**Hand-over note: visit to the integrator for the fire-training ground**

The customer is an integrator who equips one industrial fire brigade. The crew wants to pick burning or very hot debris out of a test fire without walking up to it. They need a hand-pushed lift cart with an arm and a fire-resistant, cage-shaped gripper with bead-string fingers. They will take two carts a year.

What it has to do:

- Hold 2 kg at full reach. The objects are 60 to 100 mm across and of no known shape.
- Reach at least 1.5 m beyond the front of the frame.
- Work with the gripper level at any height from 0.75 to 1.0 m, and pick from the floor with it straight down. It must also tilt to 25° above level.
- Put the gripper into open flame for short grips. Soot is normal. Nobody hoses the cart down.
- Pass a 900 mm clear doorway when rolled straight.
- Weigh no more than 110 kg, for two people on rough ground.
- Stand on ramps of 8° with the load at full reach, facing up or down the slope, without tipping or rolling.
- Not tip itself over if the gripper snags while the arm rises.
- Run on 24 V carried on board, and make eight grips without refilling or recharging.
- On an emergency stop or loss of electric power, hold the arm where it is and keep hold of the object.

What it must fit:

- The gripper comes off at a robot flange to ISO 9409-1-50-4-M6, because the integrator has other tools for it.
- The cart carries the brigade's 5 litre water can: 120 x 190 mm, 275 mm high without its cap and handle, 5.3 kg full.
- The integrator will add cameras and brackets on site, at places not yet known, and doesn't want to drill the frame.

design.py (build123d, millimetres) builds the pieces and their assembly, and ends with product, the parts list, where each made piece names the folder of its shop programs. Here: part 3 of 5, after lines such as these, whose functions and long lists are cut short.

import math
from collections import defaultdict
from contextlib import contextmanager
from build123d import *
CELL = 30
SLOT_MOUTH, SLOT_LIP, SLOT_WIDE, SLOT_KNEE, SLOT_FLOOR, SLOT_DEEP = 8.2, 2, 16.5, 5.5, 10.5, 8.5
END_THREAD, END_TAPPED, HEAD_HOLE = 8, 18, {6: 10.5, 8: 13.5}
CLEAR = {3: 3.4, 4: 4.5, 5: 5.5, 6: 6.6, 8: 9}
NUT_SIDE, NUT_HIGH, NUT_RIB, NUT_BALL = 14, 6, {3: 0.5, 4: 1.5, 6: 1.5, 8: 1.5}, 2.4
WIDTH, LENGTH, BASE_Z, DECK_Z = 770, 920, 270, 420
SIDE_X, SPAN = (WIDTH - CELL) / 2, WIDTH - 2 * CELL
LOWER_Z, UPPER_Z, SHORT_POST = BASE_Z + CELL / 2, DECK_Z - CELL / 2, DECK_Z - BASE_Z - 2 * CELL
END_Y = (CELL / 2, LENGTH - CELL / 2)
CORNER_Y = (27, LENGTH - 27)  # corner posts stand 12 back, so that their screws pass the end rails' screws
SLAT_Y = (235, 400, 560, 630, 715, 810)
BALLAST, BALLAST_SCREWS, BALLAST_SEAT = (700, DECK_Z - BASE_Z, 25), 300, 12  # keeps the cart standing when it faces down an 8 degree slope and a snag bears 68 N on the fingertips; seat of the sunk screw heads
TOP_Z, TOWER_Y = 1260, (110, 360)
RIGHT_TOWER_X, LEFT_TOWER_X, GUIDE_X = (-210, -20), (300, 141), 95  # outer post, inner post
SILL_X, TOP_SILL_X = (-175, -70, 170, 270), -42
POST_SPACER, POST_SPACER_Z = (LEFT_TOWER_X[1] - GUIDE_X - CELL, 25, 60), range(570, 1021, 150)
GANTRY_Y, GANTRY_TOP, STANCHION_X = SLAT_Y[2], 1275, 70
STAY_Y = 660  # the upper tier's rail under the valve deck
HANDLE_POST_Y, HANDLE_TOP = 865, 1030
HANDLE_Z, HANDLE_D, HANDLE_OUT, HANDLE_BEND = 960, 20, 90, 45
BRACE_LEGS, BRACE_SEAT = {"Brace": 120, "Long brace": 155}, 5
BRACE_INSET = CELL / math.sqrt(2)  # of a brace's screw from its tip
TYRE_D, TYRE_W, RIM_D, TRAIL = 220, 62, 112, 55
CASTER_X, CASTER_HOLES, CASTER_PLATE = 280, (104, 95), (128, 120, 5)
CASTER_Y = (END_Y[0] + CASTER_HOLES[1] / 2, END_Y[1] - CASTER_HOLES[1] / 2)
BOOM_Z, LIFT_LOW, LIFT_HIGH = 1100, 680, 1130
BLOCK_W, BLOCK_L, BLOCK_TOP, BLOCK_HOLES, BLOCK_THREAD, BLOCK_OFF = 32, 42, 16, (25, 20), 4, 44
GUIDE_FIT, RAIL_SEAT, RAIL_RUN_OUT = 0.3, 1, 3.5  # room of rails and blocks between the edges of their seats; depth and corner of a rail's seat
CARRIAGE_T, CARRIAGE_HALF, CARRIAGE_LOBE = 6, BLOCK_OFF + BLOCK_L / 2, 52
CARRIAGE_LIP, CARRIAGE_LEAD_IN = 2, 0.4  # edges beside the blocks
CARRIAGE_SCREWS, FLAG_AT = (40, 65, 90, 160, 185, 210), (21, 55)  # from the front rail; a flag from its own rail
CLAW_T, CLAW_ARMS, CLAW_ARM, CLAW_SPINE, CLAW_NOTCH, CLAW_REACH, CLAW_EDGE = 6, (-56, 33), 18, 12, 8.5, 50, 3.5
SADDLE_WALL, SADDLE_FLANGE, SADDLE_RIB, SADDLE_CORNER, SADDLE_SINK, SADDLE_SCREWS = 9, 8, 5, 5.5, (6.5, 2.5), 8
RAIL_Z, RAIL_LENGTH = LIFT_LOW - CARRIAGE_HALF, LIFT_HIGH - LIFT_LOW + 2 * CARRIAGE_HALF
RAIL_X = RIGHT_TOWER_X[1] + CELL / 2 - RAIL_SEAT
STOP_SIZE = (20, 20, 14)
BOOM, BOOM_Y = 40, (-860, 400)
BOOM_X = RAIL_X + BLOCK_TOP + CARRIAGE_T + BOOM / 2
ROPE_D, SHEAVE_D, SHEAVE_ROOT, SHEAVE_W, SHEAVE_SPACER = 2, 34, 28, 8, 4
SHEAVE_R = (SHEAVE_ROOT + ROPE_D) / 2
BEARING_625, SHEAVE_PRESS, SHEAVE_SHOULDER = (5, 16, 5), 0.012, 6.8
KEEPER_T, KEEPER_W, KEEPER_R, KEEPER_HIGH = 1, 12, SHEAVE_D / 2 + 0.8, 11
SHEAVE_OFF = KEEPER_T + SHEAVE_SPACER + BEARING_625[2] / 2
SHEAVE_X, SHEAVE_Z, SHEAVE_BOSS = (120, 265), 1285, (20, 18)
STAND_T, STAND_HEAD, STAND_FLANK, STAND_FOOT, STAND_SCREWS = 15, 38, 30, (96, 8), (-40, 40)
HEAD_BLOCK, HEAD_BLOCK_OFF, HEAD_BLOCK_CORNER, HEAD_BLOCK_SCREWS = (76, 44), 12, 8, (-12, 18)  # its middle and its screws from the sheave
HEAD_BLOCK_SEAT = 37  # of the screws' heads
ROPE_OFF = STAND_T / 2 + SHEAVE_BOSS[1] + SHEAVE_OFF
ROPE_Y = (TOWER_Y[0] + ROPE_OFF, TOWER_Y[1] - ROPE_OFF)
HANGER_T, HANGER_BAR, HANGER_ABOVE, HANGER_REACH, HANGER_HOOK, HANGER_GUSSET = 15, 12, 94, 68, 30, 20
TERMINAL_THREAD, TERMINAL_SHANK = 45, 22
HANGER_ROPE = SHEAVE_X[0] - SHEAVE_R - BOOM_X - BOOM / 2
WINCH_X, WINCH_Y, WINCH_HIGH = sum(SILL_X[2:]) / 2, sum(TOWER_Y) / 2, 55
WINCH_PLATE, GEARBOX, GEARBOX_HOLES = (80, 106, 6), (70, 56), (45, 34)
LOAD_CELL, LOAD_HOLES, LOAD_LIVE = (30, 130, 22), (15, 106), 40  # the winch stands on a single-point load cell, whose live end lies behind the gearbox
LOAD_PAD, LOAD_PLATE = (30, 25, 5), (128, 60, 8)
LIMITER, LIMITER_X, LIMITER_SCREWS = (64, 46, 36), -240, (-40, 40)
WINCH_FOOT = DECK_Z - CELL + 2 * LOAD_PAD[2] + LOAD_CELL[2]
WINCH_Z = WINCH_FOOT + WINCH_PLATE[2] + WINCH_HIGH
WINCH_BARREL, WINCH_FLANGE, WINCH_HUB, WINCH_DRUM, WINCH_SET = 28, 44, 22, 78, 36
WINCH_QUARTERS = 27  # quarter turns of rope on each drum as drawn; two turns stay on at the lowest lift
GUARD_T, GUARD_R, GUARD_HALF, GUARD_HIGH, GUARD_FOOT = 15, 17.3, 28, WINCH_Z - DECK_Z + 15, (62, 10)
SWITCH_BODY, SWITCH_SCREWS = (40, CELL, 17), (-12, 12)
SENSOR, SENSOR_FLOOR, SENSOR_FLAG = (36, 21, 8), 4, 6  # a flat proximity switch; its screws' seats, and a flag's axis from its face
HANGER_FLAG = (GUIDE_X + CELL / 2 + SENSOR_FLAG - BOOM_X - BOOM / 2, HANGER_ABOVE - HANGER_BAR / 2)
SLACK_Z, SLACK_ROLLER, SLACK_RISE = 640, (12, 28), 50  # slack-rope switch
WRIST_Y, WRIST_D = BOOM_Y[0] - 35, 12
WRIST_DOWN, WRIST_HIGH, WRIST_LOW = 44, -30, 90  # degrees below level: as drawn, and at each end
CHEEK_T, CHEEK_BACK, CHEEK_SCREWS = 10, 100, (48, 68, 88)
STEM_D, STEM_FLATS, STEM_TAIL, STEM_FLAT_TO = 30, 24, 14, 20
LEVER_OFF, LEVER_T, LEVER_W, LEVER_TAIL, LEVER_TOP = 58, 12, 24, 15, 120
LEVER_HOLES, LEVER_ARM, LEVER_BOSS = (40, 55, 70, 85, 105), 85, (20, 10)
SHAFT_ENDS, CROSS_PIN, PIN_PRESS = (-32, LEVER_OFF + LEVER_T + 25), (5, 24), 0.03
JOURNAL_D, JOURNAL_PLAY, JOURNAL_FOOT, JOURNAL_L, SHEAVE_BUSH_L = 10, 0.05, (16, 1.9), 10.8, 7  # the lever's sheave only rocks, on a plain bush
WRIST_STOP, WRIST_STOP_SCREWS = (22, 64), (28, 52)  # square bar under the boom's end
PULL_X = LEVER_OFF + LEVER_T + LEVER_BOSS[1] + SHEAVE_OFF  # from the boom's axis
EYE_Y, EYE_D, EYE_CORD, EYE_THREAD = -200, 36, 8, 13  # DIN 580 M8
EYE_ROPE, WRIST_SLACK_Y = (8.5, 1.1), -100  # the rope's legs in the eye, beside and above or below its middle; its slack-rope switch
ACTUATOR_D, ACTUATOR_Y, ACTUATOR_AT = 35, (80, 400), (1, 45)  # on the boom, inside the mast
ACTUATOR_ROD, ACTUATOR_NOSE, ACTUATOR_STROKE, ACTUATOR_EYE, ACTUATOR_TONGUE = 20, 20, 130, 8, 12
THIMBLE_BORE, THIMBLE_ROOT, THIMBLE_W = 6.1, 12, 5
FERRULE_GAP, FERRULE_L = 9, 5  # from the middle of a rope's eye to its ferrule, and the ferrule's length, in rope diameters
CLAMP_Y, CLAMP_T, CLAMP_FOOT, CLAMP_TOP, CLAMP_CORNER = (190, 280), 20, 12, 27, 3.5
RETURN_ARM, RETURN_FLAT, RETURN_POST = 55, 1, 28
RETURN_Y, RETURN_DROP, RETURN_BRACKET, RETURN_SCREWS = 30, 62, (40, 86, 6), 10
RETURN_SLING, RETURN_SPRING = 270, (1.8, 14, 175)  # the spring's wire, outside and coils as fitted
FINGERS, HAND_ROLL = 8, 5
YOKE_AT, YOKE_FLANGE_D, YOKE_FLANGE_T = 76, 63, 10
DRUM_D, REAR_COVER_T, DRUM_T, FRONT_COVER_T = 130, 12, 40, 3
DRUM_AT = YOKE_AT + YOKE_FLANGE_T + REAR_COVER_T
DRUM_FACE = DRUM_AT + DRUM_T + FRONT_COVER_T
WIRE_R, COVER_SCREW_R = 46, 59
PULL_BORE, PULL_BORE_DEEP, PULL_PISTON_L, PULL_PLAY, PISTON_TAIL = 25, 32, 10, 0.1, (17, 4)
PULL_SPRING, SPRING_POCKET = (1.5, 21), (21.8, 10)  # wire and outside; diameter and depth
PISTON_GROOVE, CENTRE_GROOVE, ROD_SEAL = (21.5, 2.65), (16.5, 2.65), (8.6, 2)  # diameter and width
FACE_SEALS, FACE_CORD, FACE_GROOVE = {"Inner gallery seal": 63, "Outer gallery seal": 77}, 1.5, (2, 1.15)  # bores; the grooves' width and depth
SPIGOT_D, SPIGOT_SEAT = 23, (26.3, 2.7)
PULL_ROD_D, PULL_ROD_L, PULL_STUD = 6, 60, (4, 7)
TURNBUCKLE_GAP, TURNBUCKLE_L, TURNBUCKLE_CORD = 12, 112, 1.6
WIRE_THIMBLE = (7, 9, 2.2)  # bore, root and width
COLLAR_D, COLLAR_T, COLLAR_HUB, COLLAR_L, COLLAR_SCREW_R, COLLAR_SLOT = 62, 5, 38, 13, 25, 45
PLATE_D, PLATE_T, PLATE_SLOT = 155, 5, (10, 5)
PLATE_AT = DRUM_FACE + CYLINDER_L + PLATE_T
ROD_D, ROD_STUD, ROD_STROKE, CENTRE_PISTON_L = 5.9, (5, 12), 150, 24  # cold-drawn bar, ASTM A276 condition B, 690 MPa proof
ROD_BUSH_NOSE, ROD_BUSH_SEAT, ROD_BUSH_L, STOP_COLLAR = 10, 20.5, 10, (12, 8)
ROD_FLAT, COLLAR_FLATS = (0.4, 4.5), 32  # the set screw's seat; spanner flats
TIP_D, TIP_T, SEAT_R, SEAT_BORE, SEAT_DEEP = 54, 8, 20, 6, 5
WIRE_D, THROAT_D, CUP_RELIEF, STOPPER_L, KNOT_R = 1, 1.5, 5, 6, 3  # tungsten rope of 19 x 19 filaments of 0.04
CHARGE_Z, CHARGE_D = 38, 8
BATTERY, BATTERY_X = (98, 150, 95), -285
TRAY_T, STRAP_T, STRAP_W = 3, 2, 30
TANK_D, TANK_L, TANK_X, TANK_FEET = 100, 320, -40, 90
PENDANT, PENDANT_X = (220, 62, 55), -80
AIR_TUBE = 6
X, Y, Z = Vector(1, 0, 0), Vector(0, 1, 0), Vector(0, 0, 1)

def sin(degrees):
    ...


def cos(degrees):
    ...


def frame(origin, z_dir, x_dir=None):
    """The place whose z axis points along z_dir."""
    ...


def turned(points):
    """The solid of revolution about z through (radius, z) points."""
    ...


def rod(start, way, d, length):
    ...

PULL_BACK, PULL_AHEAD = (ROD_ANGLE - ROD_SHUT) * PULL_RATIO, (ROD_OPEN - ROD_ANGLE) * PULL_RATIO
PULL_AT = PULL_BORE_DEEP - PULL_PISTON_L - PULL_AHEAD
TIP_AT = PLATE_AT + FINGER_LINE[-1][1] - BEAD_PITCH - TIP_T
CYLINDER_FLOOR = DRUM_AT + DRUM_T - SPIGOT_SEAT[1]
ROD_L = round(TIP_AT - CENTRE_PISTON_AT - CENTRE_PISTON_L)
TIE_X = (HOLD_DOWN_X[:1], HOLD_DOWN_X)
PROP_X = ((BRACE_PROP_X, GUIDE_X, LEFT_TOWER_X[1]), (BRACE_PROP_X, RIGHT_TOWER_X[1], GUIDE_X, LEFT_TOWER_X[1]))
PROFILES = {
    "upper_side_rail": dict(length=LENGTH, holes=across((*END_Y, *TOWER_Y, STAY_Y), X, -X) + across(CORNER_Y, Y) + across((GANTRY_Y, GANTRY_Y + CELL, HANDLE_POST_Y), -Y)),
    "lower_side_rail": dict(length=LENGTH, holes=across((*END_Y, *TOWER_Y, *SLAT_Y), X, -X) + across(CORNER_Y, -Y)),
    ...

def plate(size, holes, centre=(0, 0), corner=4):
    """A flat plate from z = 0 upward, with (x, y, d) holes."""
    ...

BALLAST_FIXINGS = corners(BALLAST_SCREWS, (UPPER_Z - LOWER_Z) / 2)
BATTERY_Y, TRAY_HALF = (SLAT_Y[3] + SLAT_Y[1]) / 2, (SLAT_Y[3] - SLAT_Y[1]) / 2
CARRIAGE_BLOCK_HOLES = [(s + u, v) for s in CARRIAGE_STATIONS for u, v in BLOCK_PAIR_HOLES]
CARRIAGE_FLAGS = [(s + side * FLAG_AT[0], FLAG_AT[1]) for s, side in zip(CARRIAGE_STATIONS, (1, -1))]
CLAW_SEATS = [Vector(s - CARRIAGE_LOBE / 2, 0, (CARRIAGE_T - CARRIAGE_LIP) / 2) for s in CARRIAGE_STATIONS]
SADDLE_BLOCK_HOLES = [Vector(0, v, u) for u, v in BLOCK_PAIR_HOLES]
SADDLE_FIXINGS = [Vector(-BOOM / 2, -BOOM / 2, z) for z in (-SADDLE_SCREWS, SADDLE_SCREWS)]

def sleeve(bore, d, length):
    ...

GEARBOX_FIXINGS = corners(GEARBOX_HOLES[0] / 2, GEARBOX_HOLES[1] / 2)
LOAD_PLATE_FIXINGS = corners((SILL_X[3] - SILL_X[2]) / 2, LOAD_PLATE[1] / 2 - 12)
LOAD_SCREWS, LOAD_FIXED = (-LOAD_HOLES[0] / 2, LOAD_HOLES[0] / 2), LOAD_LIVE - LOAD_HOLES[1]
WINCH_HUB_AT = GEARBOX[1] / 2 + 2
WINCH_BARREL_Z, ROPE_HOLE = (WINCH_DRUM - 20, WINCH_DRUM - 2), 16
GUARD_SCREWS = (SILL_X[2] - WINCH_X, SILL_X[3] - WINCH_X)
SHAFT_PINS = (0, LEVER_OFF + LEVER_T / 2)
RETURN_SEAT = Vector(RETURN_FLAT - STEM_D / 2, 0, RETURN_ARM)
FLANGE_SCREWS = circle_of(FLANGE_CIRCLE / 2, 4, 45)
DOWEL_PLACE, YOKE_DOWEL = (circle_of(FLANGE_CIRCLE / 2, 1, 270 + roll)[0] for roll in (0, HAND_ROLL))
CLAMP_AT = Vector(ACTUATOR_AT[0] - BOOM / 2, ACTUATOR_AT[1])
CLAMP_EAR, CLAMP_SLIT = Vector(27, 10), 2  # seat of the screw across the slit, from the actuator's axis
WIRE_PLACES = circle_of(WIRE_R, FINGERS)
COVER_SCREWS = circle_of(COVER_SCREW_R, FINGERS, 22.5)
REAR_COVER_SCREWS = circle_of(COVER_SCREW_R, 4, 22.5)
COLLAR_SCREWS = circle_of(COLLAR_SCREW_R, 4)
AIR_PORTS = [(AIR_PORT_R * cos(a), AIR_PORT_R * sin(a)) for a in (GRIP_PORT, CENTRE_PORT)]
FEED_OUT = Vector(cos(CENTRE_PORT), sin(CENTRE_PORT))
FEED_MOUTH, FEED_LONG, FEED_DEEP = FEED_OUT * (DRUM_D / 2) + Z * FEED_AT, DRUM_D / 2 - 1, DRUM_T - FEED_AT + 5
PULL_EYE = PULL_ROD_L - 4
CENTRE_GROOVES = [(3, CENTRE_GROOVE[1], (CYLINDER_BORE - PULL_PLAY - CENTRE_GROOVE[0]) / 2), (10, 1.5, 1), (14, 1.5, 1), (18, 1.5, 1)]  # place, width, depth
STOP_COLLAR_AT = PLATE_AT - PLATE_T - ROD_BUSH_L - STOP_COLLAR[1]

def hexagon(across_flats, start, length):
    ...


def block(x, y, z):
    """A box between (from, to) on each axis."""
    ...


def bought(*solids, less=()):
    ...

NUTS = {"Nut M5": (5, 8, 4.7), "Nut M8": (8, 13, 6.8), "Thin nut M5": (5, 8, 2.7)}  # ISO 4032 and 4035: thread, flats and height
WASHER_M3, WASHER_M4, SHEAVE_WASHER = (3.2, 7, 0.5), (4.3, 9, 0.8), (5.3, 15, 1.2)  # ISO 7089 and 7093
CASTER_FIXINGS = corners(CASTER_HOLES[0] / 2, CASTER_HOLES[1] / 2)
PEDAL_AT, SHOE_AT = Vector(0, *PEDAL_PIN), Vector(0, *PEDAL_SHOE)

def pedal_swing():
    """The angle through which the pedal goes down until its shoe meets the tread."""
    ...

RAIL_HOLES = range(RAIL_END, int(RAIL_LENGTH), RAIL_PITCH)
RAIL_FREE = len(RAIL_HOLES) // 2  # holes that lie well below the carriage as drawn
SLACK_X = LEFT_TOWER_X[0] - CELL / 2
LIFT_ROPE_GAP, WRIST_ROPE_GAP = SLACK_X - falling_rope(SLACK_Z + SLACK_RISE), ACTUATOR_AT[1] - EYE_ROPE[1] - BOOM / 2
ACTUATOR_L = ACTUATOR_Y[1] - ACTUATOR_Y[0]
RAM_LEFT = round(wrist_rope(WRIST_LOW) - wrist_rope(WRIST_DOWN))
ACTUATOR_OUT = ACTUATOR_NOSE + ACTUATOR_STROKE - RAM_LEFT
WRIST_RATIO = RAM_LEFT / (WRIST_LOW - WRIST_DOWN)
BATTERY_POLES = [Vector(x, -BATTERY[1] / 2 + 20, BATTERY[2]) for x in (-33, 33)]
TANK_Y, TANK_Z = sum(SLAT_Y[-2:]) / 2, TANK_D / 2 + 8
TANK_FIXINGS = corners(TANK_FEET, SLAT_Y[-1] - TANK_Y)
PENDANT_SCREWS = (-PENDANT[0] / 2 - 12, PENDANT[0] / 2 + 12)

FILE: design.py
def make_pendant():
    """Three interlocked pairs of hold-to-run buttons: grip and release, hand up and down, lift up and down. Release lies in a collar, and acts
    only together with the enable button, which stands beside the stop button and also resets the stop relay."""
    buttons = [(x, y) for x in (-80, -40, 0) for y in (-14, 14)] + [(32, 0)]
    return bought(plate(PENDANT, [], corner=8), plate((PENDANT[0] + 48, 28, 4), [(x, 0, CLEAR[6]) for x in PENDANT_SCREWS]),
                  *[rod((x, y, PENDANT[2]), Z, 20, 5) for x, y in buttons], sleeve(22, 26, 12).moved(Pos(*buttons[0], PENDANT[2])))


def make_charging_socket():
    """Its flange bears on the wall at z = 0."""
    return turned([(0, -13), (3.25, -13), (3.25, -8), (CHARGE_D / 2, -8), (CHARGE_D / 2, 0), (5, 0), (5, 2), (2.9, 2), (2.9, -7), (0, -7)])


def make_stop_button():
    return turned([(0, 0), (11, 0), (11, 14), (20, 16), (20, 22), (14, 27), (0, 29)])


def make_gland():
    return bought(rod((0, 0, 0), -Z, 12, 8), hexagon(15, 0, 3.5), turned([(0, 3.5), (6, 3.5), (6, 5.5), (8.3, 5.5), (8.3, 17), (6, 22), (0, 22)]), less=[rod((0, 0, -8), Z, 6.5, 30)])


def make_main_switch():
    """Its body lies behind the wall (z = 0) and its threaded bush passes through."""
    return bought(block((-9, 9), (-14, 14), (-20, 0)), rod((0, 0, 0), Z, 12, 10), rod((0, 0, 9), (0, 0.15, 1), 5, 18))


def make_tube_clip():
    """A saddle for the two air tubes, which run along x."""
    return bought(plate((12, 36, 12), [(0, 0, CLEAR[4])], corner=2), less=[rod((-6, y, 6), X, AIR_TUBE + 0.4, 12) for y in (-10, 10)] + [rod((0, 0, 5), Z, 8, 7)])


def make_switch_flag():
    """A steel spacer with an M4 stud."""
    return bought(hexagon(7, 0, 10), rod((0, 0, 0), -Z, 4, CARRIAGE_T))


# ---- Where each copy goes, what it moves with and when it is put in

PLACES, BODIES, JOINS, ORDER = defaultdict(list), defaultdict(list, cart=[]), [], []
JOINTS, COUPLES, STOPS, SPRINGS, CABLES, DRIVES, WHEELS = [], [], [], [], [], [], []
BENCHES = [ORDER]
HAND_BASE = frame((BOOM_X, WRIST_Y, BOOM_Z), (0, -cos(WRIST_DOWN), -sin(WRIST_DOWN)), X)
HAND = HAND_BASE * Rot(0, 0, HAND_ROLL)


def point(where, x=0, y=0, z=0):
    return (where * Pos(x, y, z)).position


def way_of(where, direction=Z):
    return point(where, *direction) - where.position


def place(piece, where, body="cart"):
    PLACES[piece].append(where)
    BODIES[body].append(f"{piece}-{len(PLACES[piece])}")
    return BODIES[body][-1]


def put(copies, way=None, travel=60, **how):
    BENCHES[-1].append({"put": [copies] if isinstance(copies, str) else copies, **({"from": way, "travel": travel} if way else {}), **how})
    return copies


@contextmanager
def group(name, way, travel):
    """What is put inside is built on the bench and then brought in as one."""
    BENCHES.append([])
    yield
    steps = BENCHES.pop()
    ORDER.append({"group": name, "steps": steps})
    put("@" + name, way, travel)


def screws(d, length, seats, out, body="cart", then=None, **how):
    """Cap screws whose heads bear at the seats and look along out; then."""
    copies = [place(f"Screw M{d}x{length}", frame(seat, out), body) for seat in seats]
    return put(copies, path=[out * (length + 32), then]) if then else put(copies, out, length + 12, **how)


def hinge(name, on, moves, at, axis, **more):
    JOINTS.append({"name": name, "type": "hinge", "on": on, "moves": moves, "at": at, "axis": axis, **more})


def slide(name, on, moves, at, axis, reach, **more):
    JOINTS.append({"name": name, "type": "slide", "on": on, "moves": moves, "at": at, "axis": axis, "range": reach, **more})


def cable(d, finish, *through):
    CABLES.append({"d": d, "finish": finish, "through": [[body, Vector(at), *[Vector(w).normalized() for w in way]] for body, at, *way in through]})


def spliced(piece, rope, where, r, body):
    """An eye of radius r about the place's x axis, closed by a ferrule; gives the rope's points from its tail on, and it leaves along z."""
    gap = max(FERRULE_GAP * rope, 2.5 * r)
    end, ahead = gap + FERRULE_L * rope, way_of(where)
    put(place(piece, where * Pos(0, 0, gap), body), in_place="threaded")
    eye = [(body, point(where, 0, -r * cos(a), -r * sin(a)), way_of(where, (0, sin(a), -cos(a)))) for a in (0, 90, 180)]
    return [*[(body, point(where, 0, -rope / 2, z), -ahead) for z in (end + 2 * rope, gap)], *eye, *[(body, point(where, 0, rope / 2, z), ahead) for z in (gap, end)]]


def backward(points):
    return [(body, at, -way) for body, at, way in points[::-1]]


class Member:
    """A profile in its place. Its slot nuts slide in from the far end as soon as it is put."""

    def __init__(self, key, start, along, way, travel=60, body="cart", y_dir=None):
        self.start, self.along, self.body = Vector(start), along, body
        self.length, self.half = PROFILES[key]["length"], PROFILES[key].get("size", CELL) / 2
        self.copy = put(place(key.replace("_", " ").capitalize(), frame(start, along, (y_dir or (Y if along == Z else Z)).cross(along)), body), way, travel)
        self.nuts = put([], along, 0)
        self.nut_step = BENCHES[-1][-1]

    def nut(self, d, at, out):
        """at: on the profile's face."""
        self.nuts.append(place(f"Slot nut M{d}", frame(Vector(at) - out * SLOT_LIP, out, self.along), self.body))
        self.nut_step["travel"] = max(self.nut_step["travel"], round(self.length - (Vector(at) - self.start).dot(self.along) + NUT_SIDE))


def fix(d, thick, out, *spots, **how):
    """Screws through something thick into slot nuts; spots: (member, place on its face)."""
    for member, at in spots:
        member.nut(d, at, out)
    length = max(n for n in (10, 12, 14, 16, 18, 20, 30, 45) if n <= thick + SLOT_DEEP - 0.5)
    return screws(d, length, [Vector(at) + out * thick for _, at in spots], out, **how)


def through(centres, out, then=None):
    """Frame screws through a profile at these centres."""
    return screws(END_THREAD, 35, [Vector(c) + out * (CELL / 2 - SLOT_DEEP) for c in centres], out, then=then)


def brace(corner, first, first_way, second, second_way, way, piece="Brace"):
    """A brace in the corner of two members, which leave it along their ways."""
    screw = BRACE_LEGS[piece] - BRACE_INSET
    put(place(piece, frame(Vector(corner) + (first_way + second_way) * (screw / 2), first_way - second_way, first_way + second_way)), way, 40)
    for member, along, out in ((first, first_way, second_way), (second, second_way, first_way)):
        fix(6, BRACE_SEAT, out, (member, Vector(corner) + along * screw), then=way * 60)


def end_caps(piece, spots, body="cart"):
    for member, at, out in spots:
        JOINS.append([put(place(piece, frame(at, out), body), out, 15), member.copy, "press"])


def tier(side_key, z, rails, between=None):
    """Two side rails with cross rails (y: key) between them; gives the members by their y, and the sides by -1 and 1."""
    members = {-1: Member(side_key, (-SIDE_X, 0, z), Y, None)}
    for y, key in rails.items():
        members[y] = Member(key, (-SPAN / 2, y, z), X, Y if between else Z)
        if between and y == TOWER_Y[0]:
            members.update(between())
    members[1] = Member(side_key, (SIDE_X, 0, z), Y, X)
    for side in (-1, 1):
        through([(side * SIDE_X, y, z) for y in rails], X * side)
    return members


def build_upper_tier():
    def sills():
        start = lambda x: (x, TOWER_Y[0] + CELL / 2, UPPER_Z)
        return {**{("sill", x): Member("sill", start(x), Y, Z) for x in SILL_X},
                **{("tie", x): Member("tower_tie", start(x), Y, Z, y_dir=-Z) for x in (RIGHT_TOWER_X[0], LEFT_TOWER_X[0])}}

    rails = {END_Y[0]: "cross_rail", TOWER_Y[0]: "tower_rail", TOWER_Y[1]: "rear_tower_rail", STAY_Y: "cross_rail", END_Y[1]: "cross_rail"}
    upper = tier("upper_side_rail", UPPER_Z, rails, sills)
    for y, out in zip(TOWER_Y, (-Y, Y)):
        through([(x, y, UPPER_Z) for x in SILL_X], out)
    return upper


def build_tower(outer_x, inner_x, post_key, beam_key):
    inward, top, tie_y = X * math.copysign(1, inner_x - outer_x), TOP_Z - CELL / 2, (TOWER_Y[0] + CELL, TOWER_Y[1] - CELL)
    outer = [Member("outer_post", (outer_x, (y + tie) / 2, DECK_Z), Z, Z) for y, tie in zip(TOWER_Y, tie_y)]
    inner = [Member(post_key, (inner_x, y, DECK_Z), Z, Z) for y in TOWER_Y]
    feet = [(x, y) for x in (outer_x, inner_x) for y in TOWER_Y] + [(outer_x, y) for y in tie_y]
    through([(x, y, UPPER_Z) for x, y in feet], -Z)
    tie = Member("tower_tie", (outer_x, TOWER_Y[0] + CELL / 2, top), Y, Z)
    beams = []
    for y, end in zip(TOWER_Y, ("front", "rear")):
        with group(f"{end} {beam_key.replace('_', ' ')}", Z, 60):
            beams.append(Member(beam_key, Vector(outer_x, y, top) - inward * (CELL / 2), inward, None))
    through([(x, y, top) for x, y in feet], Z)
    return dict(x=outer_x, inward=inward, outer=outer, inner=inner, beams=beams, tie=tie)


def brace_tower(upper, tower, posts, side_brace):
    """The cross braces leave these posts toward +x; the side braces stand between the outer posts."""
    x, inward = tower["x"], tower["inward"]
    for y, post, beam, out in zip(TOWER_Y, posts, tower["beams"], (-Y, Y)):
        face = Vector(post.start.X + CELL / 2, y, 0)
        brace(face + Z * DECK_Z, post, Z, upper[y], X, out)
        brace(face + Z * (TOP_Z - CELL), post, -Z, beam, X, out)
        end_caps("End cap", [(beam, beam.start, -inward), (beam, beam.start + inward * beam.length, inward)])
    brace((x, TOWER_Y[0] + 1.5 * CELL, TOP_Z - CELL), tower["outer"][0], -Z, tower["tie"], Y, -inward, side_brace)
    brace((x, TOWER_Y[1] - 1.5 * CELL, DECK_Z), tower["outer"][1], Z, upper["tie", x], -Y, -inward, side_brace)


def build_rear_frame(upper):
    posts = {}
    for side in (-1, 1):
        gantry = Member("gantry_post", (side * SIDE_X, GANTRY_Y + CELL / 2, DECK_Z), Z, Z)
        end_caps("End cap", [(gantry, (side * SIDE_X, y, GANTRY_TOP), Z) for y in (GANTRY_Y, GANTRY_Y + CELL)])
        posts[side] = Member("handle_post", (side * SIDE_X, HANDLE_POST_Y, DECK_Z), Z, Z)
    through([(side * SIDE_X, y, UPPER_Z) for side in (-1, 1) for y in (GANTRY_Y, GANTRY_Y + CELL, HANDLE_POST_Y)], -Z)
    Member("stanchion_rail", (-SPAN / 2, GANTRY_Y, GANTRY_TOP - CELL / 2), X, Z, y_dir=-Z)
    for side in (-1, 1):
        through([(side * SIDE_X, GANTRY_Y, GANTRY_TOP - CELL / 2)], X * side)
    rail = Member("handle_rail", (-WIDTH / 2, HANDLE_POST_Y, HANDLE_TOP - CELL / 2), X, Z)
    through([(side * SIDE_X, HANDLE_POST_Y, HANDLE_TOP - CELL / 2) for side in (-1, 1)], Z)
    end_caps("End cap", [(rail, (side * WIDTH / 2, HANDLE_POST_Y, HANDLE_TOP - CELL / 2), X * side) for side in (-1, 1)])
    put(place("Handle", Pos(0, HANDLE_POST_Y + CELL / 2, HANDLE_Z)), Y)
    through([(side * SIDE_X, HANDLE_POST_Y, HANDLE_Z) for side in (-1, 1)], -Y)
    for side, post in posts.items():
        brace((side * SPAN / 2, HANDLE_POST_Y, HANDLE_TOP - CELL), post, -Z, rail, X * -side, -Y)
        brace((side * SIDE_X, HANDLE_POST_Y - CELL / 2, DECK_Z), post, Z, upper[side], -Y, X * side)
    return rail


def build_caster(lower, x, y, name, braked):
    top, axle = Pos(x, y, BASE_Z), Vector(x, y + TRAIL, TYRE_D / 2)
    kind, fork, wheel, brake = "Braked caster" if braked else "Caster", f"{name} fork", f"{name} wheel", f"{name} brake"
    tyre, legs = place(f"{kind} tyre", frame(axle, X), wheel), place(f"{kind} fork", top, fork)
    parts = [place(f"{kind} plate", top), place(f"{kind} race", top, fork), legs, place(f"{kind} rim", frame(axle, X), wheel), tyre,
             *[place(f"{kind} axle nut", frame(axle + out * 44, out), fork) for out in (X, -X)]]
    hinge(f"{name} swivel", "cart", fork, top.position, Z)
    hinge(wheel, fork, wheel, axle, X)
    if braked:
        pedal = place("Brake pedal", top, brake)
        parts.append(pedal)
        hinge(brake, fork, brake, point(top, *PEDAL_AT), -X, range=[0, pedal_swing()], holds_by=[pedal, legs])
        STOPS.extend({"joint": brake, "at": at, "between": [pedal, other]} for at, other in ((0, legs), (pedal_swing(), tyre)))
    put(parts, -Z)
    fix(8, CASTER_PLATE[2], -Z, *[(lower[y + v], (x + u, y + v, BASE_Z)) for u, v in CASTER_FIXINGS])
    WHEELS.append([wheel, tyre])


LIMITER_AT = Pos(LIMITER_X, SLAT_Y[0], BASE_Z + CELL)

def build_lower_tier(upper):
    posts, props = ([(x, y) for y, row in zip(TOWER_Y, rows) for x in row] for rows in (TIE_X, PROP_X))
    posts += [(side * SIDE_X, y) for side in (-1, 1) for y in CORNER_Y]
    for x, y in posts:
        Member("short_post", (x, y, BASE_Z + CELL), Z, -Z)
    for front in (True, False):
        through([(x, y, UPPER_Z) for x, y in posts if (y < WINCH_Y) == front], Z, Y * (-150 if front else 60))
    with group("lower tier", -Z, 260):
        drilled_rails = {TOWER_Y[0]: "post_rail", TOWER_Y[1]: "rear_post_rail", GANTRY_Y: "stanchion_rail"}
        lower = tier("lower_side_rail", LOWER_Z, {y: drilled_rails.get(y, "cross_rail") for y in sorted((*END_Y, *TOWER_Y, *SLAT_Y))})
        for x, y in props:
            Member("short_post", (x, y, BASE_Z + CELL), Z, Z)
        through([(x, y, LOWER_Z) for x, y in props], -Z)
        tray = Pos(BATTERY_X, BATTERY_Y, BASE_Z + CELL)
        put(place("Battery tray", tray), Z)
        battery = tray * Pos(0, 0, TRAY_T)
        pack, *boots = put([place("Battery", battery), *[place("Pole boot", battery * Pos(pole)) for pole in BATTERY_POLES]], Z)
        JOINS.extend([boot, pack, "press"] for boot in boots)
        put(place("Battery strap", battery), Z, 180)
        fix(6, TRAY_T + STRAP_T, Z, *[(lower[y], (BATTERY_X, y, BASE_Z + CELL)) for y in (BATTERY_Y - TRAY_HALF, BATTERY_Y + TRAY_HALF)])
        spots = [Vector(BATTERY_X + side * (BATTERY[0] + STOP_SIZE[0]) / 2, GANTRY_Y, BASE_Z + CELL) for side in (-1, 1)]
        put([place("Buffer", Pos(spot)) for spot in spots], Z, 120)
        fix(4, 5, Z, *[(lower[GANTRY_Y], spot) for spot in spots], then=Z * 80)
        put(place("Air tank", Pos(TANK_X, TANK_Y, BASE_Z + CELL)), Z)
        fix(6, 3, Z, *[(lower[TANK_Y + y], (TANK_X + x, TANK_Y + y, BASE_Z + CELL)) for x, y in TANK_FIXINGS])
        put(place("Load limiter", LIMITER_AT), Z)
        fix(4, 5, Z, *[(lower[SLAT_Y[0]], point(LIMITER_AT, x)) for x in LIMITER_SCREWS])
    Member("stanchion", (STANCHION_X, GANTRY_Y, BASE_Z + CELL), Z, -Y)  # it hangs the middle of the lower tier from the gantry
    through([(STANCHION_X, GANTRY_Y, GANTRY_TOP - CELL / 2)], Z)
    through([(x, y, LOWER_Z) for x, y in posts + [(STANCHION_X, GANTRY_Y)]], -Z)
    ballast = frame((0, LENGTH, (BASE_Z + DECK_Z) / 2), Y, -X)
    put(place("Ballast", ballast), Y)
    fix(8, BALLAST_SEAT, Y, *[((upper if y > 0 else lower)[END_Y[1]], point(ballast, x, y)) for x, y in BALLAST_FIXINGS])
    for y, end in zip(CASTER_Y, ("front", "rear")):
        for x, side in ((-CASTER_X, "right"), (CASTER_X, "left")):
            build_caster(lower, x, y, f"{end} {side}", braked=end == "rear")
    end_caps("End cap", [(members[side], (side * SIDE_X, y, z), out) for members, z in ((lower, LOWER_Z), (upper, UPPER_Z)) for side in (-1, 1) for y, out in ((0, -Y), (LENGTH, Y))])


def build_rail(post, out):
    """A rail in its post's seat, which looks along out; gives its place and its two blocks."""
    rail = frame(post.start + out * (CELL / 2 - RAIL_SEAT) + Z * (RAIL_Z - DECK_Z), out, Z)
    pair = [place("Guide block", rail * Pos(BOOM_Z - RAIL_Z + off, 0, 0), "boom") for off in (-BLOCK_OFF, BLOCK_OFF)]
    put([place("Guide rail", rail), *pair], out)
    holes = [(post, point(rail, along, 0, RAIL_SEAT)) for along in RAIL_HOLES]
    fix(3, 5.5 - RAIL_SEAT, out, *holes[:RAIL_FREE])
    fix(3, 5.5 - RAIL_SEAT, out, *holes[RAIL_FREE:], aside=dict.fromkeys(pair, Z * (LIFT_LOW - BOOM_Z)))
    return rail, pair


def switch_seat(x, y, z, out):
    """On the face of the post at x, y that looks along out; the switch senses toward +x."""
    return frame(Vector(x, y, z) + out * (CELL / 2), out, out.cross(X))


TOP_SWITCH = switch_seat(RIGHT_TOWER_X[1], TOWER_Y[0], LIFT_HIGH + FLAG_AT[1], Y)
BOTTOM_SWITCHES = [switch_seat(x, TOWER_Y[1], LIFT_LOW + flag[1], -Y) for x, flag in ((RIGHT_TOWER_X[1], FLAG_AT), (GUIDE_X, HANGER_FLAG))]


def build_switch(piece, seat, post):
    put(place(piece, seat), way_of(seat), 30)
    fix(4, SENSOR_FLOOR, way_of(seat), *[(post, point(seat, along)) for along in SWITCH_SCREWS])


def build_carriage(tower):
    """Rails in the seats of the right tower's inner posts, and the boom on their four blocks. The front post is the datum;
    the end screws of the other three rail posts are tightened last, once the carriage has been run along and has drawn them parallel."""
    blocks, stops = [], []
    for post in tower["inner"]:
        rail, pair = build_rail(post, X)
        ends = [rail * Pos(along, 0, RAIL_SEAT) for along in (-STOP_SIZE[0] / 2, RAIL_LENGTH + STOP_SIZE[0] / 2)]
        stops.append(put([place("Buffer", end) for end in ends], X))
        fix(4, 5, X, *[(post, end.position) for end in ends])
        blocks.append(pair)
    build_switch("Top switch", TOP_SWITCH, tower["inner"][0])
    build_switch("Bottom switch", BOTTOM_SWITCHES[0], tower["inner"][1])
    carriage = frame((RAIL_X + BLOCK_TOP, TOWER_Y[0], BOOM_Z), X, Y)
    with group("boom", X, 60):
        boom = Member("boom", (BOOM_X, BOOM_Y[0], BOOM_Z), Y, None, body="boom")
        with group("carriage", -X, 60):
            put(place("Carriage plate", carriage, "boom"))
            put([place("Carriage claw", frame(point(carriage, *seat), -Y, X), "boom") for seat in CLAW_SEATS], -X)
            screws(3, 12, [point(carriage, *seat + (-CLAW_T, up)) for seat in CLAW_SEATS for up in CLAW_ARMS], -Y, "boom")
            put([place("Switch flag", carriage * Pos(u, v, -CARRIAGE_LIP) * Rot(180, 0, 0), "boom") for u, v in CARRIAGE_FLAGS], -X, 20)
        fix(6, CARRIAGE_LIP + CARRIAGE_T, -X, *[(boom, point(carriage, along, 0, CARRIAGE_T)) for along in CARRIAGE_SCREWS], body="boom")
    put([place("Washer M3", carriage * Pos(u, v, CARRIAGE_T), "boom") for u, v in CARRIAGE_BLOCK_HOLES], X, 10)
    screws(3, 10, [point(carriage, u, v, CARRIAGE_T + WASHER_M3[2]) for u, v in CARRIAGE_BLOCK_HOLES], X, "boom")
    for y in ROPE_Y:
        hanger = frame((BOOM_X + BOOM / 2, y, BOOM_Z), -Y, X)
        put(place("Hanger", hanger, "boom"), X)
        for out in (-Z, X):
            fix(6, HANGER_BAR, out, (boom, Vector(BOOM_X, y, BOOM_Z) + out * (BOOM / 2)), body="boom")
        on_rope = lambda up: frame(point(hanger, HANGER_ROPE, HANGER_ABOVE + up), Z)
        with group(f"rope end {ROPE_Y.index(y) + 1}", Z, 40):
            put(place("Rope terminal", on_rope(-(TERMINAL_THREAD + HANGER_BAR) / 2), "boom"))
            put(place("Nut M5", on_rope(0), "boom"), -Z, 45)
        put(place("Nut M5", on_rope(-HANGER_BAR - NUTS["Nut M5"][2]), "boom"), -Z, 25)
    put(place("Switch flag", frame(point(hanger, *HANGER_FLAG, -HANGER_T / 2), Y, Z), "boom"), Y, 20)
    end_caps("Boom cap", [(boom, (BOOM_X, y, BOOM_Z), out) for y, out in zip(BOOM_Y, (-Y, Y))], "boom")
    slide("lift", "cart", "boom", (RAIL_X, TOWER_Y[0], BOOM_Z), Z, [LIFT_LOW - BOOM_Z, LIFT_HIGH - BOOM_Z])
    STOPS.extend({"joint": "lift", "at": z - BOOM_Z, "between": [blocks[0][k], stops[0][k]]} for k, z in enumerate((LIFT_LOW, LIFT_HIGH)))
    return boom


def build_left_guides(boom):
    """Two more rails guide the boom's other side, so that eight blocks share its moment: 435 N on each at full reach.
    Each post is fitted with its rail and saddle on the bench."""
    posts = []
    for y, end in zip(TOWER_Y, ("front", "rear")):
        saddle = frame((BOOM_X + BOOM / 2, y, BOOM_Z), -Y, X)
        with group(f"{end} left guide", X, 60):
            posts.append(Member("rail_post", (GUIDE_X, y, DECK_Z), Z, None, y_dir=-Y))
            build_rail(posts[-1], -X)
            put(place("Saddle", saddle, "boom"), -X)
            screws(3, 10, [point(saddle, *at + X * SADDLE_SINK[1]) for at in SADDLE_BLOCK_HOLES], -X, "boom")
        fix(6, SADDLE_FLANGE, -Z, *[(boom, point(saddle, *at)) for at in SADDLE_FIXINGS], body="boom", then=Z * -30)
    through([(GUIDE_X, y, UPPER_Z) for y in TOWER_Y], -Z)
    build_switch("Bottom switch", BOTTOM_SWITCHES[1], posts[1])
    return posts


def tie_left_guides(posts):
    """The rail posts are screwed to the left tower's beams, and through spacers to its inner posts."""
    through([(GUIDE_X, y, TOP_Z - CELL / 2) for y in TOWER_Y], Z)
    for y, post, way in zip(TOWER_Y, posts, (-Y, Y)):
        spots = [Vector(GUIDE_X + CELL / 2, y, z) for z in POST_SPACER_Z]
        put([place("Post spacer", Pos(spot + X * (POST_SPACER[0] / 2))) for spot in spots], way, 40)
        fix(6, POST_SPACER[0] + CELL - SLOT_DEEP, X, *[(post, spot) for spot in spots])


def build_sheave(name, axle, out, wrap):
    """A sheave on a 625 bearing, bolted through its stand at axle; its rope lies on the side of wrap."""
    at = lambda off: axle + out * (STAND_T / 2 + off)
    middle = frame(axle + out * ROPE_OFF, out)
    with group(name, out, 30):
        sheave = put(place("Sheave", middle, name))
        rings = put([place(ring, middle * Pos(0, 0, -BEARING_625[2] / 2), body) for ring, body in (("Bearing outer ring", name), ("Bearing inner ring", "cart"))], out, 15)
        screws(5, 50, [point(middle, z=BEARING_625[2] / 2)], out)
        put(place("Sheave spacer", frame(at(SHEAVE_BOSS[1] + KEEPER_T), out)), -out, 55)
        put(place("Rope keeper", frame(at(SHEAVE_BOSS[1]), out, wrap)), -out, 55)
        put(place("Sheave boss", frame(at(0), out)), -out, 55)
    JOINS.append([rings[0], sheave, "press"])
    put(place("Sheave washer", frame(at(-STAND_T), -out)), -out, 15)
    put(place("Nut M5", frame(at(-STAND_T - SHEAVE_WASHER[2]), -out)), -out, 15)
    hinge(name, "cart", name, middle.position, out)


def build_winch(upper):
    base, axis = Pos(WINCH_X, WINCH_Y, WINCH_FOOT), Vector(WINCH_X, WINCH_Y, WINCH_Z)
    shaft_at, under = frame(axis, Y, Z), Pos(WINCH_X, WINCH_Y + LOAD_FIXED, DECK_Z - CELL)
    put(place("Load plate", under * Pos(0, 0, -LOAD_PLATE[2])), -Z)
    fix(6, LOAD_PLATE[2], -Z, *[(upper["sill", WINCH_X + x], point(under, x, y)) for x, y in LOAD_PLATE_FIXINGS])
    put(place("Load spacer", under), Z)
    for y in (WINCH_Y + side * (WINCH_HUB_AT + sum(WINCH_BARREL_Z) / 2) for side in (-1, 1)):
        put(place("Drum guard", frame((WINCH_X, y + GUARD_T / 2, DECK_Z), -Y)), Z)
        fix(6, GUARD_FOOT[1], Z, *[(upper["sill", WINCH_X + x], (WINCH_X + x, y, DECK_Z)) for x in GUARD_SCREWS])
    with group("winch", Z, 100):
        case, output = put([place("Lift gearmotor", Pos(axis)), place("Gearmotor sleeve", shaft_at, "winch")])
        put(place("Winch plate", base), -Z)
        screws(5, 14, [point(base, x, y) for x, y in GEARBOX_FIXINGS], -Z)
        put(place("Load spacer", base * Pos(0, LOAD_LIVE, -LOAD_PAD[2])), -Z)
        put(place("Load cell", under * Pos(0, LOAD_HOLES[1] / 2, LOAD_PAD[2])), -Z)
        screws(6, 30, [point(base, x, LOAD_LIVE, WINCH_PLATE[2]) for x in LOAD_SCREWS], Z)
        with group("winch shaft", Y, 150):
            shaft = put(place("Winch shaft", shaft_at, "winch"))
            put(place("Winch key", shaft_at, "winch"), Z, 15)
        for out in (-Y, Y):
            hub = frame(axis + out * WINCH_HUB_AT, out, Z)
            put(place("Winch drum", hub, "winch"), out, 90)
            put(place("Set screw M5x6", frame(point(hub, WINCH_HUB / 2, 0, WINCH_SET), Z), "winch"), Z, 15)
            put(place("Rope stop", frame(point(hub, ROPE_HOLE, 0, WINCH_BARREL_Z[0] - 3), -out), "winch"), Z, 15)
    screws(6, 30, [point(under, x, 0, -LOAD_PLATE[2]) for x in LOAD_SCREWS], -Z)
    hinge("winch", "cart", "winch", axis, Y)
    # Boom and hand hang on the ropes with 142 N, and rise with 2 kg at 180 N. The load limiter lets the start pass and stops the rise at 210 N,
    # which leaves 68 N at the tool at most; with the hand level the rear wheels lift at 141 N, or at 85 N facing down 8 degrees
    DRIVES.append({"joint": "lift", "by": [case, output], "rated": 300, "peak": 560, "speed": 95, "brake": True})
    COUPLES.append({"follows": "winch", "drive": "lift", "ratio": math.degrees(1 / SHEAVE_R), "cable": True})
    return axis


SLACK_AT = frame((SLACK_X, TOWER_Y[0] + CELL, SLACK_Z), -X, Z)


def build_lift_ropes(tower, winch):
    stands = (("inner", "Sheave stand", STAND_FOOT[1], STAND_SCREWS, Z - X), ("outer", "Head block", HEAD_BLOCK_SEAT, HEAD_BLOCK_SCREWS, Z + X))
    for y, rope_y, beam, out, end in zip(TOWER_Y, ROPE_Y, tower["beams"], (Y, -Y), ("front", "rear")):
        for x, (side, piece, seat, holes, wrap) in zip(SHEAVE_X, stands):
            put(place(piece, frame((x, y, TOP_Z), -Y, X)), Z, 20)
            fix(6, seat, Z, *[(beam, (x + u, y, TOP_Z)) for u in holes])
            build_sheave(f"{end} {side} sheave", Vector(x, y, SHEAVE_Z), out, wrap)
        on_sheave = lambda x, y, z, a: ("cart", (x + SHEAVE_R * cos(a), y, z + SHEAVE_R * sin(a)), (sin(a), 0, -cos(a)))
        rise = [("boom", (SHEAVE_X[0] - SHEAVE_R, rope_y, BOOM_Z + HANGER_ABOVE + (TERMINAL_THREAD - HANGER_BAR) / 2 + z), Z) for z in (2, TERMINAL_SHANK + 2)]
        over = [on_sheave(x, rope_y, SHEAVE_Z, a) for x, angles in zip(SHEAVE_X, ((180, 135, 90), (90, 45, 0))) for a in angles]
        first = WINCH_HUB_AT + WINCH_BARREL_Z[0] + ROPE_D / 2
        turns = [on_sheave(WINCH_X, WINCH_Y - out.Y * (first + (WINCH_QUARTERS - n) * ROPE_D / 4), winch.Z, -90 * n) for n in range(WINCH_QUARTERS)]
        top, way = Vector(over[-1][1]), Vector(turns[0][1]) - Vector(over[-1][1])
        fall = [("cart", top + way * ((z - top.Z) / way.Z), way) for z in (SHEAVE_Z - 30, SLACK_Z + SLACK_RISE, winch.Z + 30)]
        cable(ROPE_D, "stainless steel", *rise, *over, *fall, *turns,
              *[("winch", winch + Z * ROPE_HOLE - out * (WINCH_HUB_AT + WINCH_BARREL_Z[0] - past), out) for past in (0, 11)])
    # When the hand lands and the ropes go slack, the roller swings in against the front one and opens the line that lowers the lift
    put([place("Slack switch", SLACK_AT), place("Slack roller", SLACK_AT)], -X, 30)
    fix(4, 5, -X, *[(tower["outer"][0], point(SLACK_AT, along)) for along in SWITCH_SCREWS])


def build_wrist(boom):
    pivot = Vector(BOOM_X, WRIST_Y, BOOM_Z)
    up, ahead = way_of(HAND_BASE, Y), way_of(HAND_BASE)
    for out in (-X, X):
        side = frame(pivot + out * (BOOM / 2), out, Y)
        with group(f"cheek {'left' if out == X else 'right'}", out, 30):
            cheek = put(place("Cheek", side, "boom"))
            JOINS.append([put(place("Wrist bush", side, "boom"), -out, 20), cheek, "press"])
        fix(6, CHEEK_T, out, *[(boom, point(side, along)) for along in CHEEK_SCREWS], body="boom")
    yoke = build_drum()
    shaft = put(place("Wrist shaft", frame(pivot, X, up), "hand"), X, 100)
    lever_at = frame(pivot + X * LEVER_OFF, X, up)
    lever = put(place("Wrist lever", lever_at, "hand"), X, 30)
    for off, way, hub in zip(SHAFT_PINS, (up, ahead), (yoke, lever)):
        JOINS.append([put(place("Cross pin", frame(pivot + X * off - way * (CROSS_PIN[1] / 2), way), "hand"), way, 40), hub, "press"])
    hinge("wrist", "boom", "hand", pivot, X, range=[WRIST_HIGH - WRIST_DOWN, WRIST_LOW - WRIST_DOWN])
    seat = frame(pivot + Vector(0, STEM_D / 2 + STOP_SIZE[2], -(BOOM + WRIST_STOP[0]) / 2), Y, -X)
    with group("wrist stop", -Z, 15):
        put(place("Wrist stop", seat, "boom"))
        buffer = put(place("Buffer", frame(seat.position, -Y), "boom"), -Y, 20)
        screws(4, 12, [seat.position - Y * 5], -Y, "boom")
    fix(6, WRIST_STOP[0], -Z, *[(boom, point(seat, 0, WRIST_STOP[0] / 2, z)) for z in WRIST_STOP_SCREWS], body="boom")
    STOPS.append({"joint": "wrist", "at": WRIST_LOW - WRIST_DOWN, "between": [yoke, buffer]})
    build_wrist_sheave(point(lever_at, LEVER_ARM, 0, LEVER_T))
    build_wrist_pull(boom, pivot + up * LEVER_ARM + X * PULL_X)
    build_wrist_return(boom)


def build_wrist_sheave(foot):
    """It evens the rope's two legs. The bush looks toward the lever, as the rope draws it that way."""
    name, face = "wrist sheave", foot + X * LEVER_BOSS[1]
    middle, top, lean = face + X * SHEAVE_OFF, face + X * (KEEPER_T + JOURNAL_L), (WRIST_HIGH + WRIST_LOW) / 2 - WRIST_DOWN
    put(place("Lever boss", frame(foot, X), "hand"), X, 15)
    put(place("Rope keeper", frame(face, X, Vector(0, -cos(lean), sin(lean))), "hand"), X, 15)
    put(place("Sheave journal", frame(face + X * KEEPER_T, X), "hand"), X, 20)
    with group(name, X, 20):
        sheave = put(place("Sheave", frame(middle, -X), name))
        JOINS.append([put(place("Sheave bush", frame(middle + X * (BEARING_625[2] / 2), -X), name), -X, 15), sheave, "press"])
    put(place("Sheave washer", frame(top, X), "hand"), X, 10)
    screws(5, 35, [top + X * SHEAVE_WASHER[2]], X, "hand")
    hinge(name, "hand", name, middle, X)
    COUPLES.append({"follows": name, "drive": "wrist", "ratio": -1, "cable": True})


WRIST_SLACK_AT = frame((BOOM_X, WRIST_SLACK_Y, BOOM_Z + BOOM / 2), Z, -Y)


def build_wrist_pull(boom, sheave):
    """The actuator lifts the hand by a rope round the lever's sheave; each end has an eye on a thimble, bolted to the ram."""
    feet = [frame((BOOM_X + BOOM / 2, y, BOOM_Z), -Y, X) for y in CLAMP_Y]
    clamps = put([place("Actuator clamp", foot, "boom") for foot in feet], X)
    fix(6, CLAMP_FOOT, X, *[(boom, foot.position) for foot in feet], body="boom")
    mouth = frame((BOOM_X + ACTUATOR_AT[0], ACTUATOR_Y[0], BOOM_Z + ACTUATOR_AT[1]), -Y, X)
    tube, ram = put([place("Wrist actuator", mouth, "boom"), place("Actuator rod", mouth, "wrist pull")], -Y, ACTUATOR_L)
    screws(5, 20, [point(foot, *(CLAMP_AT + CLAMP_EAR)) for foot in feet], Z, "boom")
    JOINS.extend([clamp, tube, "clamp"] for clamp in clamps)
    tops = [point(foot, *(CLAMP_AT + Y * CLAMP_TOP)) for foot in feet]
    put([place("Tube clip", frame(top, Z, Y), "boom") for top in tops], Z, 20)
    screws(4, 12, [top + Z * 5 for top in tops], Z, "boom")
    seat, eye = Vector(BOOM_X, EYE_Y, BOOM_Z + BOOM / 2), Vector(BOOM_X, EYE_Y, mouth.position.Z)
    boom.nut(8, seat, Z)
    with group("rope guide", Z, 20):
        put(place("Eye bolt", Pos(eye - Z * (EYE_D / 2)), "boom"))
        put(place("Nut M8", Pos(seat), "boom"), -Z, 20)
    # When the hand lands and the rope goes slack, the roller rises and opens the lines that lower the hand and the lift, so that no slack is paid out for the hand to fall into
    put([place("Wrist slack switch", WRIST_SLACK_AT, "boom"), place("Wrist slack roller", WRIST_SLACK_AT, "boom")], Z, 30)
    fix(4, 5, Z, *[(boom, point(WRIST_SLACK_AT, along)) for along in SWITCH_SCREWS], body="boom")
    slide("wrist pull", "boom", "wrist pull", mouth.position, -Y, [RAM_LEFT - ACTUATOR_STROKE, RAM_LEFT])
    # Torque and speed are those of 750 N and 8 mm/s on the lever with the hand level; straight down they are 10 N m and 34 degrees a second.
    # The self-locking screw is the brake
    DRIVES.append({"joint": "wrist", "by": [tube, ram], "rated": 60, "peak": 63, "speed": 5.4, "brake": True})
    COUPLES.append({"follows": "wrist pull", "drive": "wrist", "ratio": WRIST_RATIO, "cable": True})
    pin, grip_ = point(mouth, z=ACTUATOR_OUT - ACTUATOR_EYE), ACTUATOR_TONGUE / 2 + THIMBLE_W
    thimbles = [pin + X * (side * (grip_ - THIMBLE_W / 2)) for side in (-1, 1)]
    put([place("Rope thimble", frame(at, X), "wrist pull") for at in thimbles], Z, 30)
    screws(6, 30, [pin - X * grip_], -X, "wrist pull")
    put(place("Lock nut M6", frame(pin + X * grip_, X), "wrist pull"), X, 15)
    upper, lower = (spliced("Rope ferrule", ROPE_D, frame(at, -Y, way), (THIMBLE_ROOT + ROPE_D) / 2, "wrist pull") for at, way in zip(thimbles, (X, -X)))
    round_it = [(body, sheave + Vector(0, -sin(a), cos(a)) * SHEAVE_R, (0, -cos(a), -sin(a))) for a, body in ((0, "wrist sheave"), (90, "hand"), (180, "wrist sheave"))]
    aside, apart = EYE_ROPE
    cable(ROPE_D, "stainless steel", *upper, ("boom", eye + (aside, 0, apart), (0.1, -1, 0)), *round_it, ("boom", eye + (aside, 0, -apart), (-0.07, 1, 0)),
          ("boom", point(WRIST_SLACK_AT, SLACK_RISE, aside, WRIST_ROPE_GAP), Y), *backward(lower))


def build_wrist_return(boom):
    """A spring under the boom draws the hand down, and keeps the wrist's rope taut where the hand's weight no longer does:
    47 N, or 2.6 N m, with the hand straight down, and 98 N with it level."""
    bracket = frame((BOOM_X - BOOM / 2, RETURN_Y, BOOM_Z - RETURN_DROP), -X, -Y)
    put(place("Return bracket", bracket, "boom"), -X, 20)
    fix(6, RETURN_BRACKET[2], -X, *[(boom, point(bracket, x, RETURN_DROP)) for x in (-RETURN_SCREWS, RETURN_SCREWS)], body="boom")
    seats = {"hand": frame(point(HAND_BASE, *RETURN_SEAT), -X, Z), "boom": frame(point(bracket, z=RETURN_BRACKET[2]), -X, Z)}
    posts = put([place("Spring post", seat, body) for body, seat in seats.items()], -X, 15)
    front, rear = (point(seat, z=RETURN_POST) for seat in seats.values())
    ahead, (wire, d, length) = (front - rear).normalized(), RETURN_SPRING
    sling, in_loop = frame(rear - ahead * 0.6, ahead, Z - ahead * ahead.Z), d / 2 - wire - WIRE_D / 2
    coils = sling * Pos(0, 0, RETURN_SLING + in_loop + length)
    ring = coils * Pos(0, 0, in_loop)
    buckle = ring * Pos(0, 0, PULL_ROD_L - PULL_EYE + TURNBUCKLE_GAP - WIRE_D / 2)
    turnbuckle, spring = put([place("Turnbuckle", buckle, "boom"), place("Return spring", coils, "boom")], -Z, 30)
    for piece, where, eyes in (("Wire sling", sling, (posts[1], spring)), ("Wire loop", ring, (spring, turnbuckle))):
        link = put(place(piece, where, "boom"), in_place="threaded")
        JOINS.extend([link, eye, "linked"] for eye in eyes)
    on_post = spliced("Wire ferrule", WIRE_D, frame(front - ahead * 2.1, -ahead, X - ahead * ahead.X), 1.6, "hand")
    cable(WIRE_D, "stainless steel", *hooked(turnbuckle, buckle, "boom"), *backward(on_post))


def hooked(turnbuckle, buckle, body):
    """A wire's eye on a thimble, which hangs in a turnbuckle's hook."""
    bore, root, _ = WIRE_THIMBLE
    eye = buckle * Pos(0, 0, TURNBUCKLE_L - 2 * TURNBUCKLE_CORD + bore / 2 - 0.04)
    thimble = put(place("Wire thimble", eye * Rot(0, 90, 0), body), in_place="threaded")
    JOINS.append([thimble, turnbuckle, "linked"])
    return spliced("Wire ferrule", WIRE_D, eye, (root + WIRE_D) / 2, body)


def on_hand(z, x=0, y=0, flip=False):
    return HAND * Pos(x, y, z) * Rot(180 * flip, 0, 0)


def build_drum():
    ahead = way_of(HAND)
    with group("drum", ahead, 50):
        drum = put(place("Drum", on_hand(DRUM_AT), "hand"))
        put(place("Feed plug", on_hand(DRUM_AT) * frame(FEED_MOUTH - FEED_OUT * 0.5, FEED_OUT, Z), "hand"), way_of(HAND, FEED_OUT), 15)
        put([place("Rod seal", on_hand(DRUM_AT + DRUM_T - ROD_SEAL[1] / 2, x, y), "hand") for x, y in WIRE_PLACES], ahead, 10)
        put(place("Spigot seal", on_hand(CYLINDER_FLOOR + SPIGOT_SEAT[1] / 2), "hand"), ahead, 10)
        put([place(seal, on_hand(DRUM_AT + DRUM_T - FACE_GROOVE[1] / 2), "hand") for seal in FACE_SEALS], ahead, 10)
        put(place("Front cover", on_hand(DRUM_FACE - FRONT_COVER_T), "hand"), ahead, 10)
        screws(3, 10, [on_hand(DRUM_FACE, x, y).position for x, y in COVER_SCREWS], ahead, "hand")
        pistons = []
        for k in range(FINGERS):
            body, rear = f"pull {k + 1}", HAND * Rot(0, 0, k * 360 / FINGERS) * Pos(WIRE_R, 0, DRUM_AT + PULL_AT)
            with group(f"wire piston {k + 1}", -ahead, 100):
                pistons.append(put(place("Pull piston", rear, body)))
                put(place("Piston seal", rear * Pos(0, 0, (PULL_PISTON_L - 1) / 2), body), ahead, 10)
                put(place("Pull rod", rear * Pos(0, 0, PULL_PISTON_L), body), ahead, 12)
            slide(body, "hand", body, rear.position, ahead, [-PULL_BACK, PULL_AHEAD])
            pocket = rear * Pos(0, 0, -PULL_AT - SPRING_POCKET[1])
            SPRINGS.append({"copy": put(place("Piston spring", pocket, "hand"), -ahead, 30), "from": ["hand", pocket.position], "to": [body, rear.position]})
            # 0.55 and 0.65 MPa on 463 mm2, less 60 N of spring and 20 N of seals, at the speed that the throttle sets; air only pulls, and the spring pushes back with 31 N or more
            DRIVES.append({"joint": body, "by": [drum, pistons[-1]], "rated": 175, "peak": 220, "speed": 25})
            STOPS.extend({"joint": body, "at": at, "between": [pistons[-1], end]} for at, end in ((PULL_AHEAD, drum), (-PULL_BACK, "Rear cover-1")))
        put([place("Air fitting", on_hand(DRUM_AT, x, y, True), "hand") for x, y in AIR_PORTS], -ahead, 20)
        put(place("Rear cover", on_hand(DRUM_AT - REAR_COVER_T), "hand"), -ahead, 30)
        screws(4, 20, [on_hand(DRUM_AT - REAR_COVER_T, x, y).position for x, y in REAR_COVER_SCREWS], -ahead, "hand")
        yoke = put(place("Yoke", HAND_BASE, "hand"), -ahead, 30)
        JOINS.append([put(place("Flange dowel", on_hand(YOKE_AT, *DOWEL_PLACE), "hand"), -ahead, 25), yoke, "press"])
        screws(6, 35, [on_hand(YOKE_AT, x, y).position for x, y in FLANGE_SCREWS], -ahead, "hand")
    return yoke

def build_centre():
    ahead, nose = way_of(HAND), PLATE_AT - PLATE_T
    rod_at = TIP_AT - ROD_L
    with group("cylinder", ahead, 50):
        cylinder = put(place("Cylinder", on_hand(DRUM_FACE), "hand"))
        for where, way in ((on_hand(DRUM_FACE), -ahead), (on_hand(nose, flip=True), ahead)):
            JOINS.append([put(place("Cylinder flange", where, "hand"), way, 25), cylinder, "weld"])  # three TIG tacks at the hub lock the thread
    for x, y in COLLAR_SCREWS:
        put(place("Washer M4", on_hand(DRUM_FACE + COLLAR_T, x, y), "hand"), path=[ahead * 70, way_of(HAND, (x, y, 0)) * 3])
        put(place("Screw M4x16", on_hand(DRUM_FACE + COLLAR_T + WASHER_M4[2], x, y), "hand"), path=[ahead * 70, way_of(HAND, (x, y, 0)) * 3])
    with group("centre rod", ahead, 260):
        put(place("Piston rod", on_hand(rod_at), "centre"))
        piston = put(place("Centre piston", on_hand(rod_at - CENTRE_PISTON_L), "centre"), -ahead, 15)
        put(place("Centre seal", on_hand(rod_at - CENTRE_PISTON_L + CENTRE_GROOVES[0][0] + CENTRE_GROOVE[1] / 2), "centre"), -ahead, 10)
        collar_at = on_hand(STOP_COLLAR_AT)
        collar = put(place("Stop collar", collar_at, "centre"), ahead, 320)
        put(place("Set screw M4x4", frame(point(collar_at, ROD_D / 2 - ROD_FLAT[0] + 4, 0, STOP_COLLAR[1] / 2), way_of(HAND, X), ahead), "centre"), way_of(HAND, X), 10)
    with group("hinge plate", ahead, 310):
        hinge_plate = put(place("Hinge plate", on_hand(nose), "hand"))
        bush = put(place("Rod bush", on_hand(nose), "hand"), -ahead, 12)
    JOINS.append([bush, hinge_plate, "press"])
    for x, y in COLLAR_SCREWS:
        put(place("Washer M4", on_hand(nose - COLLAR_T, x, y, True), "hand"), path=[ahead * -42, way_of(HAND, (x, y, 0)) * 3])
        screws(4, 10, [on_hand(nose - COLLAR_T - WASHER_M4[2], x, y).position], -ahead, "hand", then=way_of(HAND, (x, y, 0)) * 3)
    put(place("Tip plate", on_hand(TIP_AT), "centre"), ahead, 15)
    put(place("Thin nut M5", on_hand(TIP_AT + TIP_T), "centre"), ahead, 10)
    stroke = rod_at - CENTRE_PISTON_L - CYLINDER_FLOOR
    slide("centre rod", "hand", "centre", on_hand(nose).position, ahead, [-stroke, 0])
    STOPS.extend([{"joint": "centre rod", "at": 0, "between": [collar, bush]}, {"joint": "centre rod", "at": -stroke, "between": [piston, "Drum-1"]}])
    # 0.13 and 0.2 MPa on 314 mm2, less the seal, at the speed that the throttle sets; air only pushes the rod out, and the object pushes it back once it is vented
    DRIVES.append({"joint": "centre rod", "by": [cylinder, piston], "rated": 30, "peak": 53, "speed": 150})


def finger_frame(k):
    """x outward, z ahead, from the middle of the hinge plate's face."""
    return HAND * Rot(0, 0, k * 360 / FINGERS) * Pos(0, 0, PLATE_AT)
